Hello,

We sell pet goods through garden and pet shops and want a dog playpen in our range: free-standing, open at the top, without a floor, and with a door. Owners use it to keep a dog or a litter of puppies in one place, on the lawn or indoors. We expect to sell 30,000 a year. It is a mid-priced product, so cost matters, but so do returns.

Set out round, it should enclose at least 2.5 m² and stand within 2.2 × 2.2 m with the door shut. Owners must also be able to set it out as a square or an oblong. Walls must be at least 700 mm high. No opening in them may be wider than 50 mm.

One person sets it up without tools and carries it in light loads. The whole pen may weigh 22 kg at most. Packed, it must fit a space of 900 × 900 × 200 mm.

The door needs 300 mm of clear width, above a step of 150 to 220 mm that keeps puppies in. An adult must be able to work its fastening with one hand. A dog's nose or paw must not open it.

The dogs weigh up to 25 kg. Our test is an outward push of 150 N, spread as by two paws, at the middle of a wall, the middle of the door and the middle of any top edge. Things may spring, but nothing may stay visibly bent.

It will stand in rain for a whole summer, and owners must be able to anchor it in grass. Indoors it must not mark the floor.

A tube and wire welding shop will make it. Its bender can be tooled for only one radius per order, no tighter than three times the depth of the section.

Regards,
Purchasing, pet and garden

## Design

## What the dog and the owner ask for

The test push of 150 N gives three load cases:

- **Top edge of a wall:** each leg takes 75 N near the top.
- **Top edge of the door:** half the push, 75 N, goes to the latch side.
- **Middle of the mesh:** two paws would put the whole push on two wires, 75 N each, so a brace crosses there.

The owner needs pieces that come apart, lie flat and can meet at square corners.

## How many walls, and how they meet

| Choice | Option | Result |
|---|---|---|
| Number of panels | 6 at the 900 mm limit | 2.1 m²: too small |
| | 7 | An odd number of equal panels cannot make a square or oblong |
| | **8 at 803 mm pitch** | 3.06 m² round, 2.53 m² square |
| | 10 | Two more frames and joints to weld |
| Joint | Permanent hinges | One bundle of about 20 kg to carry |
| | **Loose drop rods** | Separate panels, and the rods also serve as stakes |
| Infill | 1 mm steel sheet | 4.5 kg a panel, 36 kg in all |
| | **Welded wire mesh** | About 0.85 kg a wall, brace included |

Seven panels are plain walls and the eighth holds the door. Each is 800 mm high and 813 mm wide over its sleeves, inside the 900 mm packing limit.

## One rod, four sleeves

Every panel has two low sleeves on its left leg and two high ones on its right, seen from outside, so any panel mates with any other. The upper and lower pairs are 450 mm apart.

A top-edge push puts 75 × 694 / 450 = 116 N on an upper sleeve. Across the 8 mm gap to the next sleeve, the 5 mm rod sees 116 × 8 / 12.3 = 75 MPa.

The rod axis is 8 mm from each leg. The joint turns about 100° either way from straight before the legs meet, so square corners work.

The rod is 785 mm long, its 9 mm ball just below the top of the frame. Standing on the floor, eight coated tips could mark it. A tight rubber ring on each rod therefore rests on the top sleeve and holds the tip 5 mm up. It grips with an estimated 10 N; the rod weighs 1.2 N. A rod let fall by more than (10 − 1.2) × 5 / 1.2 = 37 mm would slip through it to the floor, so the owner lowers it by hand.

For staking, the ring slides up the rod. That leaves about 170 mm to push into soil before the ball presses the ring on the sleeve. Indoors again, the owner lifts the ball to the top of the frame and pushes the ring back down.

## Frames from one bend radius

Each frame is an inverted U of 15 × 15 × 1 mm tube, bent at 60 mm on the centre line, four times its depth. A 15 × 20 mm rail closes the bottom. For a wall's top tube, taken as simply supported, the push gives 150 × 772 / 4 / 233 = 124 MPa against a yield of 235 MPa.

## Mesh with narrow gaps

Uprights are 2.3 mm wire and cross wires 3 mm. The uprights face the dog. The cross wires lie outside them and lap the tube faces by 5 mm, where they are tacked.

The normal gap between wall uprights is 37 mm. The short upright beside each leg stops at the highest cross wire but one, because the frame's bend would cross a full-length one. Above it the gap is 43 mm, the widest in any mesh.

Two uprights that took the whole test push would yield: 75 × 218 / 8 / 1.19 = 1,700 MPa as a beam. So a brace of 10 × 10 × 1 mm S355 tube crosses each wall and the door at mid-height, welded to the legs and to the inner side of the uprights. In a wall it sees 150 × 757 / 4 / 90.6 = 313 MPa against a yield of 355 MPa, and springs about 14 mm. There it also replaces the middle cross wire. The frames' own tube is 2 mm too deep to lie there within the frame, and would weigh 2.4 kg a pen against 1.5 kg.

## A door without a lintel

A bar across the top would make the owner climb 800 mm. Without it, the owner steps over a sill 195 mm high. The price is that only the sill, the gate rail and the mesh between them tie the two side frames together. A push at the door's top edge would put 75 × 767 / 233 = 247 MPa in a post that stood alone, too much for S235, so the side frames are of S355 tube.

The posts are 345 mm apart. The hinge barrels take 8.5 mm, leaving 336 mm clear with the door folded back. The hinges are bought lift-off types with 8 mm pins. With the bolts drawn the door lifts off after 25 mm; with them shot, the keepers catch it within a few millimetres.

## A latch that gravity keeps shut

A plain slide bolt can be nosed along. A spring bolt adds a spring and a housing that must survive rain. I use a 6 mm bolt with a hanging wire handle.

A turned-out end of the guide blocks the handle. A finger must lift it to about 30° from vertical before the bolt slides its 33 mm. The handle then drops on the other side of the stop and keeps the bolt drawn. Shot, the tip reaches 26 mm past the keeper. Drawn, it clears the keeper by 3 mm but still overlaps the post, so the door cannot swing inward.

A push at the door's top edge loads the upper bolt with 75 × 422 / 218 = 145 N. With a lever of at most 25 mm, that is 145 × 25 / 21.2 = 171 MPa in S355.

## Materials and processes at 30,000 pens

| Pieces | Material | Process | What it asks of the shape |
|---|---|---|---|
| U frames | S235 tube; S355 for the side frames | CNC draw bending | One radius, straight lengths to clamp |
| Rails, sill | S235 tube | Sawing, drilling | Square ends; vents in closed hollows |
| Braces | S355 tube | Sawing, drilling | Square ends; vents in closed hollows |
| Mesh wires, ties | S355 wire | Straightening, cutting, resistance welding | Two diameters, wires crossing in two planes |
| Guides, handles, keepers | S355 wire, 4 mm | CNC wire bending | Inside radii of 3 mm or more |
| Bolts, drop rods | S355 rod | Straightening, cutting | Chamfered ends |
| Sleeves | DC01 strip, 1.5 mm | Multi-slide folding | Inside radius above the thickness |
| Rod balls | C10C | Cold heading | A flat for the butt weld |
| Name plate | DC01, 1 mm | Blanking | Rounded corners |
| Label | PET film | Die cutting | Applied after the oven |

Bought parts are the 16 ribbed TPE feet, the eight EPDM rings for the rods and the two steel hinges with brass rings.

Steel pieces get 80 µm of powder after welding. Bolts and handles are zinc plated first, because powder misses the points where a bolt lies in its guide.

## Order of assembly

1. Weld each mesh flat in its jig, and a ball to each drop rod.
2. Weld each wall frame to its rail and brace, lay on the mesh, tack the wire ends and ties, tack the uprights to the brace, then weld on the sleeves.
3. Weld the side frames to the gate rail and sill. Add their meshes, sleeves and name plate.
4. Weld the handles to the bolts and plate them. Weld up the door, pass each handle through its guide and weld the guide on.
5. Set the door on spacers in its opening. Weld on the hinges, then the keepers over the shot bolts.
6. Lift the door off. Mask the pins and sockets, and coat door, gate, walls and rods apart.
7. Grease the hinges and the bolts where they lie in their guides, rehang the door, press in the feet and apply the label. Push a ring 604 mm up each rod.
8. The owner stands the panels in a ring and lowers in eight rods by hand until their rings rest on the sleeves.

## Check against the brief

| Target | Verdict |
|---|---|
| 2.5 m² round | Met: 3.06 m² |
| Within 2.2 × 2.2 m | Met: 1.96 × 1.98 m |
| Square and oblong | Met in shape: joints turn about 100°. **Missed** in standing: the 803 mm wide oblong tips at the test push, 150 × 0.79 = 119 N·m against 205 × 0.37 = 76 N·m; the gate, 1.7 kg heavier than a wall, brings the centre of weight 1.7 × 0.40 / 20.9 = 0.03 m nearer when its side is pushed. The square holds, with 205 × 0.74 = 152 N·m, and the round pen is wider |
| Walls 700 mm high | Met: 800 mm, and about 730 mm at the foot of the notch between two rounded top corners |
| Openings up to 50 mm | Met: 43 mm at the widest; only the notches between rounded top corners open wider, above about 775 mm |
| 22 kg | Met as modelled: 7 × 2.27 + 3.98 + 8 × 0.125 = 20.9 kg bare; coat and welds add an estimated 0.4 kg. Whether the outriggers fit in the 0.7 kg left has to be worked out |
| One person, no tools, light loads | Met: the heaviest panel is the gate, 4.0 kg |
| Packs in 900 × 900 × 200 mm | Met as modelled: 813 × 800 mm; stack 7 × 18 + 33 = 159 mm. The outriggers have to fit in the room left |
| Door 300 mm clear | Met: 336 mm folded back |
| Step 150 to 220 mm | Met: 195 mm |
| One-handed, dog-proof latch | To be tested; each bolt needs a lift, then a slide |
| 150 N at a top edge, wall frame and bolts | Met: 124 against 235 MPa and 171 against 355 MPa |
| 150 N, gate posts | Met: 75 × 767 / 233 = 247 MPa if a post stood alone, against 355 MPa for its S355 tube; its U shares the load with the outer leg |
| 150 N, top edges of the mesh | To be tested; estimated lasting bend under 1 mm |
| 150 N, middle of a wall and of the door | Met: the brace takes it, at 313 MPa in a wall and 150 × 307 / 4 / 90.6 = 127 MPa in the door, against 355 MPa |
| Summer in rain | To be tested |
| Anchoring in grass | Met: about 170 mm of each rod |
| No floor marks | **Not secured**: panels stand on rubber, and the rings hold the rod tips 5 mm up, but a dropped rod or a paw on its ball sets a tip down. The tips need soft caps; whether the black feet mark is to be tested |
| Mid-range cost | Not costed; the shop has to be asked for prices |
| One bend radius, at least 3 × depth | Met for the tubes: 60 mm, 4 × 15 mm. Latch wires and sleeves bend tighter, so they need other machines; whether the shop has them must be asked |

Thicker uprights in place of the braces, 4 mm by the same sum, would add about 0.8 kg a wall. Shorter rods would clear the floor but give up the stakes.

The oblong needs outriggers reaching over 119 / 205 − 0.37 = 0.21 m out from its long sides; their margin has to be worked out, and their weight must come out of the 0.7 kg left.

Six weak spots remain:

- The joints have no detent, so friction at the feet holds the outline. On a hard floor, resisting 150 N needs a friction coefficient of 150 / 205 = 0.73 if the whole pen resists, and more if a few panels fold out alone, so the pen may creep. The feet's grip has to be measured; if it falls short, the feet need a softer rubber and the joints locks.
- The hinge pins and sockets have only grease against rust. The hinge maker has to be asked for stainless hinges.
- The bolts have only zinc where they lie in their guides, and the guides are bare there, so these points must be greased too.
- Above and below a brace, and in the gate's side meshes, which have none, two uprights that took a whole push of 150 N would still yield and keep a bow, estimated at 2 to 6 mm. The buyer must say whether that may happen away from the test points; if not, the uprights must be thicker and the 22 kg limit raised. The wires' inward pull on the legs is to be tested.
- The braces lie on the dog's side and make a ledge 10 mm deep, 413 mm up a wall. Whether a dog can climb out by it is to be tested.
- A paw that presses a rod's ball with more than about 9 N slides the rod through its ring and sets the tip on the floor, hence the caps.

The model that follows has no outriggers or tip caps yet. I hold its release until it has them.

design.py (build123d, millimetres) builds the pieces and their assembly, and ends with product, the parts list, where each made piece names the folder of its shop programs. Its other words: bodies: what moves as one, the first standing still; joins: how the copies of a body hold; joints: a tree, each at 0 in the pose drawn; after: joints that move first; holds_by: the pair that keeps a setting, or hand, or load; lifts_off: kept on by its weight, or free to be pulled out; stops: copies that meet at the end of a range; loops: pins that close a linkage; order: each copy with the way it comes from, and how far; show: about six seconds of the product at work; comes_out: pulls right out; digs: goes into the ground; carries: the load of its use; yearly: how many are made in a year; spec: the ratings, loads, sizes and flows of such a product; turn: leaves its place by turning.

FILE: design.py
"""Dog playpen: seven wall panels and a gate panel, pinned into an octagon by drop rods."""
from collections import defaultdict
from math import acos, asin, atan2, degrees, hypot, radians, sin, sqrt, tan

from build123d import *


# Frames. A panel's origin is on the floor at its middle; its outside is -y.
PANELS = 8
WIDTH, HEIGHT = 787, 800
TUBE, TUBE_WALL, TUBE_R = 15, 1, 1.5  # wall thickness
RAIL_H = 20
BEND_R = 60
RAIL_Z = 5  # every bottom rail stands clear of the floor and drains
RAIL_TOP = RAIL_Z + RAIL_H
VENT_D, VENT_INSET = 4, 15  # vents and drains under the rails
SIDE_W = 221
SILL_Z = 175
DOOR_Z, DOOR_GAP = 205, 4
FACE = -TUBE / 2
OPENING = WIDTH - 2 * SIDE_W
DOOR_W = OPENING - 2 * DOOR_GAP
WALL_SPAN, SIDE_SPAN, DOOR_SPAN = (w - 2 * TUBE for w in (WIDTH, SIDE_W, DOOR_W))
LEG_X, POST_X, SIDE_X = (WIDTH - TUBE) / 2, (OPENING + TUBE) / 2, (WIDTH - SIDE_W) / 2
GATE_DRAINS = (-POST_X, POST_X)

# Mesh
UPRIGHT_D, CROSS_D = 2.3, 3
SET_DOWN = 0.3  # crossed wires sink into each other at their resistance welds
LAP = 5  # wire ends lap the tubes' faces under their tacks, which takes up 1.5 of misfit each way
WIRE_CHAMFER = 0.5  # on ends that a hand or paw meets
WALL_BARS, SIDE_BARS, DOOR_BARS, SILL_BARS = 20, 6, 9, 10
EDGE_INSET, EDGE_OVER, WIRE_GAP = 4.5, 7, 6
TIE_L, TIE_X = 10, 139  # short wires that tie an edge wire to its tube
CROSS_Y, UPRIGHT_Y = FACE - CROSS_D / 2, FACE - SET_DOWN + UPRIGHT_D / 2
LOW_Z, DOOR_LOW_Z, TOP_Z = RAIL_TOP + WIRE_GAP, DOOR_Z + RAIL_H + WIRE_GAP, HEIGHT - TUBE - WIRE_GAP
CROSS_Z = [190 + 218 * i for i in range(3)]
BRACE = 10  # square tube behind the uprights at mid-height, where paws push
BRACE_Y = UPRIGHT_Y + (UPRIGHT_D + BRACE) / 2
WALL_LEVELS = [LOW_Z, CROSS_Z[0], CROSS_Z[2], TOP_Z]  # a wall's brace replaces its middle cross wire
LEVELS, DOOR_LEVELS, SILL_LEVELS = [LOW_Z, *CROSS_Z, TOP_Z], [DOOR_LOW_Z, *CROSS_Z[1:], TOP_Z], [LOW_Z, SILL_Z - WIRE_GAP]
ARCH_R = BEND_R - TUBE / 2
TOP_INSET = round(TUBE + ARCH_R - sqrt((ARCH_R + LAP)**2 - (ARCH_R - WIRE_GAP)**2))  # a top wire laps both bends of its frame

# Panel joints
STRIP = 1.5  # thickness of the sleeves
SLEEVE_L, SLEEVE_BORE, SLEEVE_R, SLEEVE_GAP = 35, 7, 2.5, 8
SLEEVE_WEB = SLEEVE_BORE - 2 * SLEEVE_R
NIP = 18  # the sleeve's ends are bent this far past square
SLEEVE_Z = (120, 570)
ROD_OFF = 8  # from a leg's face to the rod's axis
ROD_D, ROD_L, BALL_D = 5, 785, 9
ROD_Z = 5  # the tips hang clear of the floor
GRIP_D, GRIP_BORE, GRIP_H = 12, 4.5, 6  # bought rubber ring, tight on the rod, that rests on the top sleeve
SLEEVE_TOP = SLEEVE_Z[-1] + SLEEVE_GAP / 2 + SLEEVE_L
BALL_SEAT = 3.7  # from the ball's centre to the flat on which it is welded
PITCH = WIDTH + 2 * ROD_OFF
CORNER = 360 / PANELS

# Feet: bought ribbed inserts for 15 x 15 x 1 tube
PAD_H, PAD_EDGE = 3, 0.8
SHANK, SHANK_L, SHANK_CORE, SHANK_R = 12.4, 13, 7.6, 1
RIB, RIB_L, RIB_LEAD, RIB_Z = 13.8, 2.5, 16, (3, 6.5, 10)  # ribbed hollow shank

# Door hinges: bought weld-on hinges of drop profile, from which the unbolted door lifts off
HINGE_Z = (270, 578)
HINGE_D, HINGE_L, HINGE_END_R = 13, 80, 2
PIN_D, PIN_L, PIN_EDGE, RING_T = 8, 26, 1, 1
SOCKET_D, SOCKET_L = 8.2, 27
HINGE_X, HINGE_Y = (DOOR_W + DOOR_GAP) / 2, FACE - HINGE_D / 2

# Latches
LATCHES = ("lower latch", "upper latch")
BOLT_D, BOLT_L, BOLT_X = 6, 130, -145.5  # long enough to lie on the post when drawn, as the door's stop
BOLT_LEAD = 1  # chamfer that leads its ends over the uprights and under the keeper
BOLT_Z = [z - 38 for z in CROSS_Z[1:]]
LATCH_D = 4
GUIDE, GUIDE_R, GUIDE_X = 64, 8, -125.5
BOLT_PLAY, KEEPER_PLAY = 1.5, 2  # under the humps
HUMP_R, KEEPER_R = ((BOLT_D + play + LATCH_D) / 2 for play in (BOLT_PLAY, KEEPER_PLAY))
STOP_L, STOP_R, STOP_PLAY = 16, 5, 1  # depth of the handle's stop
HANDLE_W, HANDLE_L = 23, 118
KEEPER_L, KEEPER_X = 56, -182.5
BOLT_OUT = HUMP_R - LATCH_D  # from the guide's plane to the bolt's axis
GUIDE_Y = FACE - LATCH_D / 2
BOLT_Y = GUIDE_Y - BOLT_OUT
THROW = GUIDE - 2 * LATCH_D - HANDLE_W
REST = GUIDE / 2 - GUIDE_R + sqrt(GUIDE_R**2 - (GUIDE_R - LATCH_D)**2)  # the handle rests on the guide this far below the bolt
LEAN = degrees(asin(LATCH_D / hypot(BOLT_OUT, REST)) - atan2(BOLT_OUT, REST))

# Name plate
PLATE_W, PLATE_H, PLATE_R, PLATE_Z = 64, 54, 3, 710
PLATE_T, LABEL_T = 1, 0.2
LABEL_W, LABEL_H, LABEL_R = 61, 51, 2


def bar_xs(span, bars):
    """Uprights are evenly spaced across their opening."""
    return [(span - 2 * EDGE_INSET) * (i / (bars - 1) - 0.5) for i in range(bars)]


def frame_path(width, foot_z, short=0):
    """Corners and radii of an inverted U, whose +x leg may end short."""
    x, z = (width - TUBE) / 2, HEIGHT - foot_z - TUBE / 2
    return [(-x, 0, 0), (-x, 0, z), (x, 0, z), (x, 0, short)], [BEND_R] * 2


def side_path():
    """The outer leg runs down to its foot; the inner one stands on the gate rail."""
    return frame_path(SIDE_W, PAD_H, RAIL_TOP - PAD_H)


def hump(x, way, radius):
    """Corners of a bridge over the bolt: three arcs that run into one another."""
    slope = acos(LATCH_D / (2 * radius))
    half = radius * (2 * sin(slope) - tan(slope / 2))
    return [(x, 0, -way * half), (x, -half * tan(slope), 0), (x, 0, way * half)]


def guide_path():
    """An open square with a hump in each upright side; its last end turns out as the handle's stop."""
    g, leg_x = GUIDE / 2, (HANDLE_W - THROW) / 2
    stop_x = leg_x + LATCH_D + STOP_PLAY
    corners = [(leg_x + STOP_PLAY, 0, -g), (-g, 0, -g), *hump(-g, 1, HUMP_R), (-g, 0, g),
               (g, 0, g), *hump(g, -1, HUMP_R), (g, 0, -g), (stop_x, 0, -g), (stop_x, -STOP_L, -g)]
    return corners, [GUIDE_R, *[HUMP_R] * 3, GUIDE_R] * 2 + [STOP_R]


def keeper_path():
    return [(0, 0, -KEEPER_L / 2), *hump(0, 1, KEEPER_R), (0, 0, KEEPER_L / 2)], [KEEPER_R] * 3


def handle_path():
    x = HANDLE_W / 2
    return [(-x, 0, -BOLT_D / 2), (-x, 0, -HANDLE_L), (x, 0, -HANDLE_L), (x, 0, -BOLT_D / 2)], [x] * 2


def sleeve_path():
    """A loop of strip round the rod's axis; its ends close in behind the rod and butt on the leg."""
    radius, nose = SLEEVE_R + STRIP / 2, (SLEEVE_BORE + STRIP) / 2
    shoulder = SLEEVE_WEB / 2 + radius * tan(radians(90 + NIP) / 2)
    end_x = STRIP / 2 * sin(radians(NIP)) - ROD_OFF
    end_y = shoulder - (nose - end_x) * tan(radians(NIP))
    return [(end_x, -end_y), (nose, -shoulder), (nose, shoulder), (end_x, end_y)], [radius] * 2


def centre_line(corners, radii):
    """Straights and arcs of a bent tube or wire."""
    points = [Vector(c) for c in corners]
    here = points[0]
    with BuildLine() as line:
        for before, corner, after, radius in zip(points, points[1:], points[2:], radii):
            way_in, way_out = (corner - before).normalized(), (after - corner).normalized()
            setback = radius * tan(radians(way_in.get_angle(way_out)) / 2)
            start = corner - way_in * setback
            if (start - here).length > 0.001:
                Line(here, start)
            here = corner + way_out * setback
            TangentArc(start, here, tangent=way_in)
        Line(here, points[-1])
    return line.wire()


def tube_section(depth, width=TUBE):
    with BuildSketch() as section:
        RectangleRounded(width, depth, TUBE_R)
        offset(amount=-TUBE_WALL, mode=Mode.SUBTRACT)
    return section.sketch


def u_frame(corners, radii):
    path, section = centre_line(corners, radii), tube_section(TUBE)
    with BuildPart() as frame:
        with BuildSketch(Plane(path @ 0)):
            add(section)
        sweep(path=path)
    return frame.part


def end_vents(length):
    return [side * (length / 2 - VENT_INSET) for side in (-1, 1)]


def rail(length, vents, vent_depth=TUBE_WALL, width=TUBE, height=RAIL_H):
    """Along x, its underside on z = 0."""
    section = tube_section(height, width)
    with BuildPart() as tube:
        with BuildSketch(Plane.YZ), Locations((0, height / 2)):
            add(section)
        extrude(amount=length / 2, both=True)
        with BuildSketch(), Locations([(x, 0) for x in vents]):
            Circle(VENT_D / 2)
        extrude(amount=vent_depth, mode=Mode.SUBTRACT)
    return tube.part


def upright(low_z, high_z, bare_ends=False):
    """From the underside of the lowest cross wire up to high_z."""
    with BuildPart() as wire:
        with BuildSketch():
            Circle(UPRIGHT_D / 2)
        extrude(amount=high_z - low_z + CROSS_D / 2)
        if bare_ends:
            chamfer(wire.edges().filter_by(GeomType.CIRCLE), WIRE_CHAMFER)
    return wire.part


def cross_wire(length):
    with BuildPart() as wire:
        with BuildSketch(Plane.YZ.offset(-length / 2)):
            Circle(CROSS_D / 2)
        extrude(amount=length)
    return wire.part


def latch_wire(corners, radii, bare_ends=True):
    path = centre_line(corners, radii)
    with BuildPart() as wire:
        with BuildSketch(Plane(path @ 0, z_dir=path % 0)):
            Circle(LATCH_D / 2)
        sweep(path=path)
        if bare_ends:
            chamfer(wire.faces().filter_by(GeomType.PLANE).edges(), WIRE_CHAMFER)
    return wire.part


def make_wall_frame():
    return u_frame(*frame_path(WIDTH, PAD_H))


def make_side_frame():
    return u_frame(*side_path())


def make_door_frame():
    return u_frame(*frame_path(DOOR_W, DOOR_Z))


def make_wall_rail():
    return rail(WALL_SPAN, end_vents(WALL_SPAN))


def make_gate_rail():
    return rail(WALL_SPAN, GATE_DRAINS, RAIL_H)


def make_sill():
    return rail(OPENING, end_vents(OPENING))


def make_door_rail():
    return rail(DOOR_SPAN, end_vents(DOOR_SPAN))


def make_wall_brace():
    return rail(WALL_SPAN, end_vents(WALL_SPAN), width=BRACE, height=BRACE)


def make_door_brace():
    return rail(DOOR_SPAN, end_vents(DOOR_SPAN), width=BRACE, height=BRACE)


def make_upright():
    return upright(LOW_Z, TOP_Z + CROSS_D / 2)


def make_edge_upright():
    return upright(LOW_Z, CROSS_Z[-1] + EDGE_OVER, bare_ends=True)


def make_sill_upright():
    return upright(LOW_Z, SILL_LEVELS[-1] + CROSS_D / 2)


def make_door_upright():
    return upright(DOOR_LOW_Z, TOP_Z + CROSS_D / 2)


def make_door_edge_upright():
    return upright(DOOR_LOW_Z, CROSS_Z[-1] + EDGE_OVER, bare_ends=True)


def make_wall_cross_wire():
    return cross_wire(WALL_SPAN + 2 * LAP)


def make_side_cross_wire():
    return cross_wire(SIDE_SPAN + 2 * LAP)


def make_sill_cross_wire():
    return cross_wire(OPENING + 2 * LAP)


def make_door_cross_wire():
    return cross_wire(DOOR_SPAN + 2 * LAP)


def make_wall_top_wire():
    return cross_wire(WIDTH - 2 * TOP_INSET)


def make_side_top_wire():
    return cross_wire(SIDE_W - 2 * TOP_INSET)


def make_door_top_wire():
    return cross_wire(DOOR_W - 2 * TOP_INSET)


def make_tie():
    return cross_wire(TIE_L)


def make_sleeve():
    path = centre_line(*sleeve_path())
    with BuildPart() as sleeve:
        with BuildSketch(Plane(path @ 0, x_dir=(0, 0, 1), z_dir=path % 0)):
            Rectangle(SLEEVE_L, STRIP)
        sweep(path=path)
    return sleeve.part


def make_drop_rod():
    with BuildPart() as rod:
        with BuildSketch():
            Circle(ROD_D / 2)
        extrude(amount=ROD_L)
        chamfer(rod.edges().filter_by(GeomType.CIRCLE), WIRE_CHAMFER)
    return rod.part


def make_rod_ball():
    with BuildPart() as ball:
        Sphere(BALL_D / 2)
        split(bisect_by=Plane.XY.offset(-BALL_SEAT))
    return ball.part


def make_rod_ring():
    with BuildPart() as ring:
        with BuildSketch():
            Circle(GRIP_D / 2)
            Circle(GRIP_BORE / 2, mode=Mode.SUBTRACT)
        extrude(amount=GRIP_H)
    return ring.part


def make_foot():
    """The pad lies under z = 0, the shank stands in the tube."""
    with BuildPart() as foot:
        with BuildSketch():
            RectangleRounded(TUBE, TUBE, TUBE_R)
        extrude(amount=-PAD_H)
        fillet(foot.edges().group_by(Axis.Z)[0], PAD_EDGE)
        with BuildSketch():
            RectangleRounded(SHANK, SHANK, SHANK_R)
        extrude(amount=SHANK_L)
        for z in RIB_Z:
            with BuildSketch(Plane.XY.offset(z)):
                RectangleRounded(RIB, RIB, SHANK_R + (RIB - SHANK) / 2)
            extrude(amount=RIB_L, taper=RIB_LEAD)
        with BuildSketch(Plane.XY.offset(SHANK_L)):
            RectangleRounded(SHANK_CORE, SHANK_CORE, SHANK_R)
        extrude(amount=-SHANK_L, taper=1, mode=Mode.SUBTRACT)
    return foot.part


def hinge_barrel(way):
    """Above (1) or below (-1) the ring. Its square corner lies on the door or the post, and keeps it clear of the other."""
    r = HINGE_D / 2
    with BuildPart() as barrel:
        with BuildSketch(Plane.XY.offset(way * RING_T / 2)):
            Circle(r)
            with Locations((-way * r / 2, r / 2)):
                Rectangle(r, r)
        extrude(amount=way * (HINGE_L - RING_T) / 2)
        fillet(barrel.faces().sort_by(lambda face: way * face.center().Z)[-1].edges(), HINGE_END_R)
    return barrel.part


def make_hinge_lower_half():
    barrel = hinge_barrel(-1)
    with BuildPart() as half:
        add(barrel)
        with BuildSketch(Plane.XY.offset(-RING_T / 2)):
            Circle(PIN_D / 2)
        extrude(amount=PIN_L)
        chamfer(half.edges().sort_by(Axis.Z)[-1], PIN_EDGE)
    return half.part


def make_hinge_upper_half():
    barrel = hinge_barrel(1)
    with BuildPart() as half:
        add(barrel)
        with BuildSketch(Plane.XY.offset(RING_T / 2)):
            Circle(SOCKET_D / 2)
        extrude(amount=SOCKET_L, mode=Mode.SUBTRACT)
    return half.part


def make_hinge_ring():
    with BuildPart() as ring:
        with BuildSketch():
            Circle(HINGE_D / 2)
            Circle(SOCKET_D / 2, mode=Mode.SUBTRACT)
        extrude(amount=RING_T / 2, both=True)
    return ring.part


def make_latch_guide():
    return latch_wire(*guide_path())


def make_latch_handle():
    return latch_wire(*handle_path(), bare_ends=False)


def make_keeper():
    return latch_wire(*keeper_path())


def make_latch_bolt():
    with BuildPart() as bolt:
        with BuildSketch(Plane.YZ):
            Circle(BOLT_D / 2)
        extrude(amount=BOLT_L / 2, both=True)
        chamfer(bolt.edges().filter_by(GeomType.CIRCLE), BOLT_LEAD)
    return bolt.part


def make_name_plate():
    with BuildPart() as plate:
        with BuildSketch():
            RectangleRounded(PLATE_W, PLATE_H, PLATE_R)
        extrude(amount=PLATE_T)
    return plate.part


def make_label():
    with BuildPart() as label:
        with BuildSketch():
            RectangleRounded(LABEL_W, LABEL_H, LABEL_R)
        extrude(amount=LABEL_T)
    return label.part


# Where each copy stands, what it is joined to, and the order in which it goes in
places, joins = defaultdict(list), []
UP, DOWN, OUT, IN, RIGHT, LEFT = (0, 0, 1), (0, 0, -1), (0, -1, 0), (0, 1, 0), (1, 0, 0), (-1, 0, 0)


def put(piece, place):
    places[piece].append(place)
    return f"{piece}-{len(places[piece])}"


def join(these, those, how="weld"):
    joins.extend([a, b, how] for a in these for b in those)


def step(names, way, travel=40, at=Location()):
    return {"put": names, "from": list((at * Pos(way)).position - at.position), "travel": travel}


def members(steps):
    return [name for s in steps for name in (members(s["steps"]) if "group" in s else s["put"]) if name[0] != "@"]


def mesh(at, frames, kinds, xs, levels, tie_xs=(), tubes=(), braces=()):
    """Resistance welded at every crossing, laid on its frame and MIG tacked at both ends of each level wire and at the ties."""
    full, edge, cross, top = kinds
    foot_z, name = levels[0] - CROSS_D / 2, f"mesh of {' and '.join(frames)}"
    edges = [put(edge, at * Pos(x, UPRIGHT_Y, foot_z)) for x in (xs[0], xs[-1])]
    fulls = [put(full, at * Pos(x, UPRIGHT_Y, foot_z)) for x in xs[1:-1]]
    wires = [put(top if z == levels[-1] else cross, at * Pos(0, CROSS_Y, z)) for z in levels]
    join(fulls, wires)
    join(edges, wires if edge == full else wires[:-1])
    join(wires, frames)
    join(edges + fulls, braces)  # MIG tacked from the inside
    steps = [{"group": name, "steps": [{"put": edges + fulls}, step(wires, OUT, at=at)]}, step([f"@{name}"], OUT, at=at)]
    for tube, end, way in zip(tubes, (0, -1), (-1, 1)):
        ties = [put("Tie", at * Pos(x, CROSS_Y, levels[end] + way * (CROSS_D + TIE_L) / 2) * Rot(Y=90)) for x in tie_xs]
        join(ties, [wires[end], tube])
        steps.append(step(ties, OUT, at=at))
    return steps


def sleeves(at, left_frame, right_frame):
    """Low on the left leg and high on the right, so that any two panels mate."""
    shift = (SLEEVE_L + SLEEVE_GAP) / 2
    left = [put("Sleeve", at * Pos(-PITCH / 2, 0, z - shift) * Rot(Z=180)) for z in SLEEVE_Z]
    right = [put("Sleeve", at * Pos(PITCH / 2, 0, z + shift)) for z in SLEEVE_Z]
    join(left, [left_frame])
    join(right, [right_frame])
    return [step(left, LEFT, at=at), step(right, RIGHT, at=at)]


def feet(at, left_frame, right_frame):
    pair = [put("Foot", at * Pos(x, 0, PAD_H)) for x in (-LEG_X, LEG_X)]
    join(pair[:1], [left_frame], "press")
    join(pair[1:], [right_frame], "press")
    return step(pair, DOWN)


def wall_panel(at):
    frame, bottom = put("Wall frame", at * Pos(Z=PAD_H)), put("Wall rail", at * Pos(Z=RAIL_Z))
    brace = put("Wall brace", at * Pos(0, BRACE_Y, CROSS_Z[1] - BRACE / 2))
    join([bottom, brace], [frame])  # tubes and sleeves are MIG welded
    kinds = "Upright", "Edge upright", "Wall cross wire", "Wall top wire"
    return [{"put": [frame]}, step([bottom, brace], OUT, at=at),
            *mesh(at, [frame], kinds, bar_xs(WALL_SPAN, WALL_BARS), WALL_LEVELS, (-TIE_X, TIE_X), (bottom, frame), [brace]),
            *sleeves(at, frame, frame), feet(at, frame, frame)]

def door_leaf():
    frame, bottom = put("Door frame", Pos(Z=DOOR_Z)), put("Door rail", Pos(Z=DOOR_Z))
    brace = put("Door brace", Pos(0, BRACE_Y, (DOOR_Z + HEIGHT - BRACE) / 2))
    join([bottom, brace], [frame])
    kinds = "Door upright", "Door edge upright", "Door cross wire", "Door top wire"
    steps = [{"put": [frame]}, step([bottom, brace], OUT),
             *mesh(Pos(), [frame], kinds, bar_xs(DOOR_SPAN, DOOR_BARS), DOOR_LEVELS, [0], (bottom, frame), [brace])]
    for latch, z in zip(LATCHES, BOLT_Z):
        bolt = put("Latch bolt", Pos(BOLT_X, BOLT_Y, z))
        handle = put("Latch handle", Pos(GUIDE_X - THROW / 2, BOLT_Y, z) * Rot(X=-LEAN))
        guide = put("Latch guide", Pos(GUIDE_X, GUIDE_Y, z))
        join([handle], [bolt])  # resistance butt welded on the bench; zinc plated, as powder misses their bearing points
        join([guide], [frame, "Door edge upright-1", "Door upright-1"])  # tacked to the leg, resistance welded to the wires
        handle_first = {"turn": {"at": [GUIDE_X, BOLT_Y, z], "axis": RIGHT, "angle": LEAN - 90}}
        steps += [{"group": f"bolt of {latch}", "steps": [{"put": [bolt]}, step([handle], DOWN)]},
                  {"group": latch, "steps": [{"put": [guide]}, step([f"@bolt of {latch}"], IN, BOLT_L) | handle_first]},
                  step([f"@{latch}"], OUT)]
    return steps


def gate_panel(door_steps):
    bottom, sill = put("Gate rail", Pos(Z=RAIL_Z)), put("Sill", Pos(Z=SILL_Z))
    frames = [put("Side frame", Rot(Z=turn) * Pos(-SIDE_X, 0, PAD_H)) for turn in (0, 180)]
    join(frames, [bottom, sill])
    steps = [{"put": [bottom]}, step(frames, OUT), step([sill], OUT)]
    kinds = "Upright", "Edge upright", "Side cross wire", "Side top wire"
    for frame, x in zip(frames, (-SIDE_X, SIDE_X)):
        steps += mesh(Pos(X=x), [frame], kinds, bar_xs(SIDE_SPAN, SIDE_BARS), LEVELS)
    kinds = "Sill upright", "Sill upright", "Sill cross wire", "Sill cross wire"
    steps += mesh(Pos(), frames, kinds, bar_xs(OPENING, SILL_BARS), SILL_LEVELS, [0], (bottom, sill))
    on_mesh = Pos(SIDE_X, FACE - SET_DOWN, PLATE_Z) * Rot(X=90)
    plate, label = put("Name plate", on_mesh), put("Label", on_mesh * Pos(Z=PLATE_T))
    join([plate], ["Upright-6", "Upright-7"])  # spot welded
    join([label], [plate], "glue")
    steps += [*sleeves(Pos(), *frames), step([plate], OUT), {"group": "door", "steps": door_steps}, step(["@door"], OUT)]
    for z in HINGE_Z:  # MIG welded on shut and in line, with the door on spacers in its opening
        lower, ring, upper = (put(f"Hinge {part}", Pos(HINGE_X, HINGE_Y, z)) for part in ("lower half", "ring", "upper half"))
        join([lower], frames[1:])
        join([upper], ["Door frame-1"])
        steps.append(step([lower, ring, upper], OUT))
    keepers = [put("Keeper", Pos(KEEPER_X, GUIDE_Y, z)) for z in BOLT_Z]
    join(keepers, frames[:1])  # set over the shot bolts of the hung door, then tacked
    # The door is then lifted off and coated apart from the gate, with pins and sockets masked, and hung again with grease
    return steps + [step(keepers, OUT), feet(Pos(), *frames), step([label], OUT)]


def joining_rod(at):
    rod, ball = put("Drop rod", at * Pos(Z=ROD_Z)), put("Rod ball", at * Pos(Z=ROD_Z + ROD_L + BALL_SEAT))
    grip = put("Rod ring", at * Pos(Z=SLEEVE_TOP))
    join([ball], [rod])  # butt welded
    join([grip], [rod], "press")
    return [{"put": [rod]}, step([ball], UP), step([grip], DOWN, ROD_L)]


def copies(name, piece):
    return [place * piece for place in places[name]]


ring = [Pos()]
for _ in range(PANELS - 1):
    ring.append(ring[-1] * Pos(X=-PITCH / 2) * Rot(Z=-CORNER) * Pos(X=-PITCH / 2))
pivots = [(at * Pos(X=-PITCH / 2)).position for at in ring]
door = door_leaf()
gate = gate_panel(door)
walls = {f"wall {n}": wall_panel(at) for n, at in enumerate(ring[1:], 1)}
rods = {f"rod {n}": joining_rod(Pos(pivot)) for n, pivot in enumerate(pivots, 1)}
panels = ["gate", *walls]
# Each panel and rod is powder coated after its last weld, before feet, label and rings go on
order = [{"group": name, "steps": steps} for name, steps in {"gate": gate, **walls, **rods}.items()] + [{"put": ["@gate"]}]
for wall, at, rod in zip(walls, ring[1:], rods):
    order += [step([f"@{wall}"], OUT, 100, at), step([f"@{rod}"], UP, HEIGHT)]
order.append(step([f"@rod {PANELS}"], UP, HEIGHT))

if __name__ == "__main__":
    assembly = Compound(children=[
        *copies("Wall frame", make_wall_frame()),  # Wall frame
        *copies("Side frame", make_side_frame()),  # Side frame
        *copies("Door frame", make_door_frame()),  # Door frame
        *copies("Wall rail", make_wall_rail()),  # Wall rail
        *copies("Gate rail", make_gate_rail()),  # Gate rail
        *copies("Sill", make_sill()),  # Sill
        *copies("Door rail", make_door_rail()),  # Door rail
        *copies("Wall brace", make_wall_brace()),  # Wall brace
        *copies("Door brace", make_door_brace()),  # Door brace
        *copies("Upright", make_upright()),  # Upright
        *copies("Edge upright", make_edge_upright()),  # Edge upright
        *copies("Sill upright", make_sill_upright()),  # Sill upright
        *copies("Door upright", make_door_upright()),  # Door upright
        *copies("Door edge upright", make_door_edge_upright()),  # Door edge upright
        *copies("Wall cross wire", make_wall_cross_wire()),  # Wall cross wire
        *copies("Side cross wire", make_side_cross_wire()),  # Side cross wire
        *copies("Sill cross wire", make_sill_cross_wire()),  # Sill cross wire
        *copies("Door cross wire", make_door_cross_wire()),  # Door cross wire
        *copies("Wall top wire", make_wall_top_wire()),  # Wall top wire
        *copies("Side top wire", make_side_top_wire()),  # Side top wire
        *copies("Door top wire", make_door_top_wire()),  # Door top wire
        *copies("Tie", make_tie()),  # Tie
        *copies("Sleeve", make_sleeve()),  # Sleeve
        *copies("Drop rod", make_drop_rod()),  # Drop rod
        *copies("Rod ball", make_rod_ball()),  # Rod ball
        *copies("Rod ring", make_rod_ring()),  # Rod ring
        *copies("Foot", make_foot()),  # Foot
        *copies("Hinge lower half", make_hinge_lower_half()),  # Hinge lower half
        *copies("Hinge ring", make_hinge_ring()),  # Hinge ring
        *copies("Hinge upper half", make_hinge_upper_half()),  # Hinge upper half
        *copies("Latch guide", make_latch_guide()),  # Latch guide
        *copies("Latch handle", make_latch_handle()),  # Latch handle
        *copies("Keeper", make_keeper()),  # Keeper
        *copies("Latch bolt", make_latch_bolt()),  # Latch bolt
        *copies("Name plate", make_name_plate()),  # Name plate
        *copies("Label", make_label()),  # Label
    ])

# A corner folds either way from straight until the rounded edges of its two legs meet
EDGE_X, EDGE_Y = ROD_OFF + TUBE_R, TUBE / 2 - TUBE_R
FOLD = 2 * degrees(atan2(EDGE_X, EDGE_Y) - asin(TUBE_R / hypot(EDGE_X, EDGE_Y)))
MAKES_ROOM = {1: 7, 2: 1, 6: 7, 7: 1}  # in the closed ring, this other corner is squared first
DOOR_IN = -degrees(atan2(BOLT_PLAY / 2, OPENING))
DOOR_OUT = 180 + degrees(atan2(HINGE_D - BOLT_PLAY / 2 - BOLT_D, SIDE_W))
UPPER_UP = 2 * LEAN - 180  # raised, the upper handle lies on its guide's top bar
LOWER_UP = UPPER_UP + degrees(atan2(2 * LATCH_D, BOLT_Z[1] - BOLT_Z[0]))  # and the lower one on the hanging upper one
ROD_OUT = SLEEVE_TOP - ROD_Z
DOG_PUSH = 150  # from inside, on the door, the back wall and the tops of the meshes
COAT = "#332f31 paint"  # black powder coat
TUBES = ("Wall frame", "Door frame", "Wall rail", "Gate rail", "Sill", "Door rail")
HINGE = "weld-on lift-off hinge 13 x 80, drop profile, 8 mm pin"
BOUGHT = {"Foot": {"bought": "ribbed non-slip insert for tube 15 x 15 x 1", "material": "TPE", "finish": "black rubber", "grams": 2},
          "Rod ring": {"bought": "rubber ring 4.5 x 12 x 6", "material": "EPDM rubber", "finish": "black rubber", "grams": 0.7},
          "Hinge lower half": {"bought": HINGE, "material": "mild steel S235", "finish": COAT, "grams": 54},
          "Hinge upper half": {"bought": HINGE, "material": "mild steel S235", "finish": COAT, "grams": 33},
          "Hinge ring": {"bought": HINGE, "material": "brass", "finish": "brass", "grams": 0.7}}
STOCK = {**dict.fromkeys(places, ("structural steel S355", COAT)),
         **dict.fromkeys(TUBES, ("mild steel S235", COAT)),
         **dict.fromkeys(("Sleeve", "Name plate"), ("steel DC01", COAT)),
         "Rod ball": ("cold-heading steel C10C", COAT),
         "Label": ("PET", "#ececf8 plastic")}


def both(move, to):
    return {f"{name}.{move}": to for name in LATCHES}


def corners(turn):
    return {f"corner {n}.turn": -turn * (-1)**n for n in range(1, PANELS)}


product = {
    "name": "Eight-panel dog playpen",
    "yearly": 30000,
    "pieces": {name: {"folder": name.lower().replace(" ", "_"), "material": material, "finish": finish}
               for name, (material, finish) in STOCK.items()} | BOUGHT,
    "bodies": {"gate": ["Gate rail-1"],
               "door": [c for c in members(door) if not c.startswith(("Latch bolt", "Latch handle"))]
               + ["Hinge upper half-1", "Hinge upper half-2"],
               **{name: [f"Latch bolt-{n}", f"Latch handle-{n}"] for n, name in enumerate(LATCHES, 1)},
               **{name: members(steps) for name, steps in {**walls, **rods}.items()}},
    "joins": joins,
    "joints": [
        {"name": "door", "type": "hinge", "on": "gate", "moves": "door", "at": [HINGE_X, HINGE_Y, HINGE_Z[0]], "axis": UP,
         "range": [DOOR_IN, DOOR_OUT], "after": both("slide", THROW), "lifts_off": True},
        *[{"name": name, "type": "turn-slide", "on": "door", "moves": name, "at": [GUIDE_X, BOLT_Y, z], "axis": RIGHT,
           "range": {"slide": [0, THROW], "turn": [up, 0]}, "after": {f"{name}.turn": -90}, "holds_by": "hand"}
          for name, z, up in zip(LATCHES, BOLT_Z, (LOWER_UP, UPPER_UP))],
        # A panel turns on its loose rod, and rises on it until the sleeves of the closed ring meet
        *[{"name": f"corner {n}", "type": "turn-slide", "on": panels[n - 1], "moves": panels[n], "at": list(pivots[n - 1]),
           "axis": UP, "range": {"turn": [CORNER - FOLD, CORNER + FOLD], "slide": [0, SLEEVE_GAP]},
           "after": {f"corner {MAKES_ROOM[n]}.turn": -CORNER} if n in MAKES_ROOM else {}}
          for n in range(1, PANELS)],
        # A rod hangs at 0 by its ring, on the panel with the upper sleeve. It runs in the sleeves of both its panels and can
        # also spin. To stake it in soil, the owner first slides the ring up to the ball
        *[{"name": rod, "type": "slide", "on": panel, "moves": rod, "at": list(pivot), "axis": UP,
           "range": [0, ROD_OUT], "comes_out": True}
          for rod, panel, pivot in zip(rods, [*panels[1:], "gate"], pivots)]],
    # The eighth corner, between the last wall and the gate: it has the same range as the others
    "loops": [{"between": [panels[-1], f"rod {PANELS}"], "at": list(pivots[-1]), "axis": UP}],
    "stops": [{"joint": "door", "at": DOOR_IN, "between": ["Latch bolt-1", "Side frame-1"]},
              {"joint": "door", "at": DOOR_OUT, "between": ["Latch bolt-1", "Side frame-2"]},
              {"joint": "lower latch.turn", "at": LOWER_UP, "between": ["Latch handle-1", "Latch handle-2"]},
              {"joint": "upper latch.turn", "at": UPPER_UP, "between": ["Latch handle-2", "Latch guide-2"]},
              *[{"joint": f"{name}.{move}", "at": at, "between": [f"Latch handle-{n}", f"Latch guide-{n}"]}
                for n, name in enumerate(LATCHES, 1) for move, at in (("slide", 0), ("slide", THROW), ("turn", 0))]],
    "order": order,
    "digs": [f"Drop rod-{n}" for n in range(1, PANELS + 1)],
    "carries": [{"on": ["Door frame-1"], "newtons": DOG_PUSH, "way": OUT}],
    "spec": {"size": [1960, 1975, HEIGHT], "grams": 20900, "use": "outdoor",
             "loads": [{"on": copy, "newtons": DOG_PUSH, "way": way} for copy, way in (
                 ("Wall frame-4", IN), ("Wall brace-4", IN), ("Door brace-1", OUT), ("Wall top wire-4", IN), ("Side top wire-1", OUT), ("Door top wire-1", OUT))]},
    "show": [{"move": move, "seconds": seconds} for move, seconds in (
        (both("turn", -90), 0.5), (both("slide", THROW), 0.5), ({"door": 110}, 1.3), ({"door": 0}, 1.1),
        (both("slide", 0), 0.4), (both("turn", 0), 0.4), (corners(CORNER), 1.2), (corners(0), 1.1))],
}
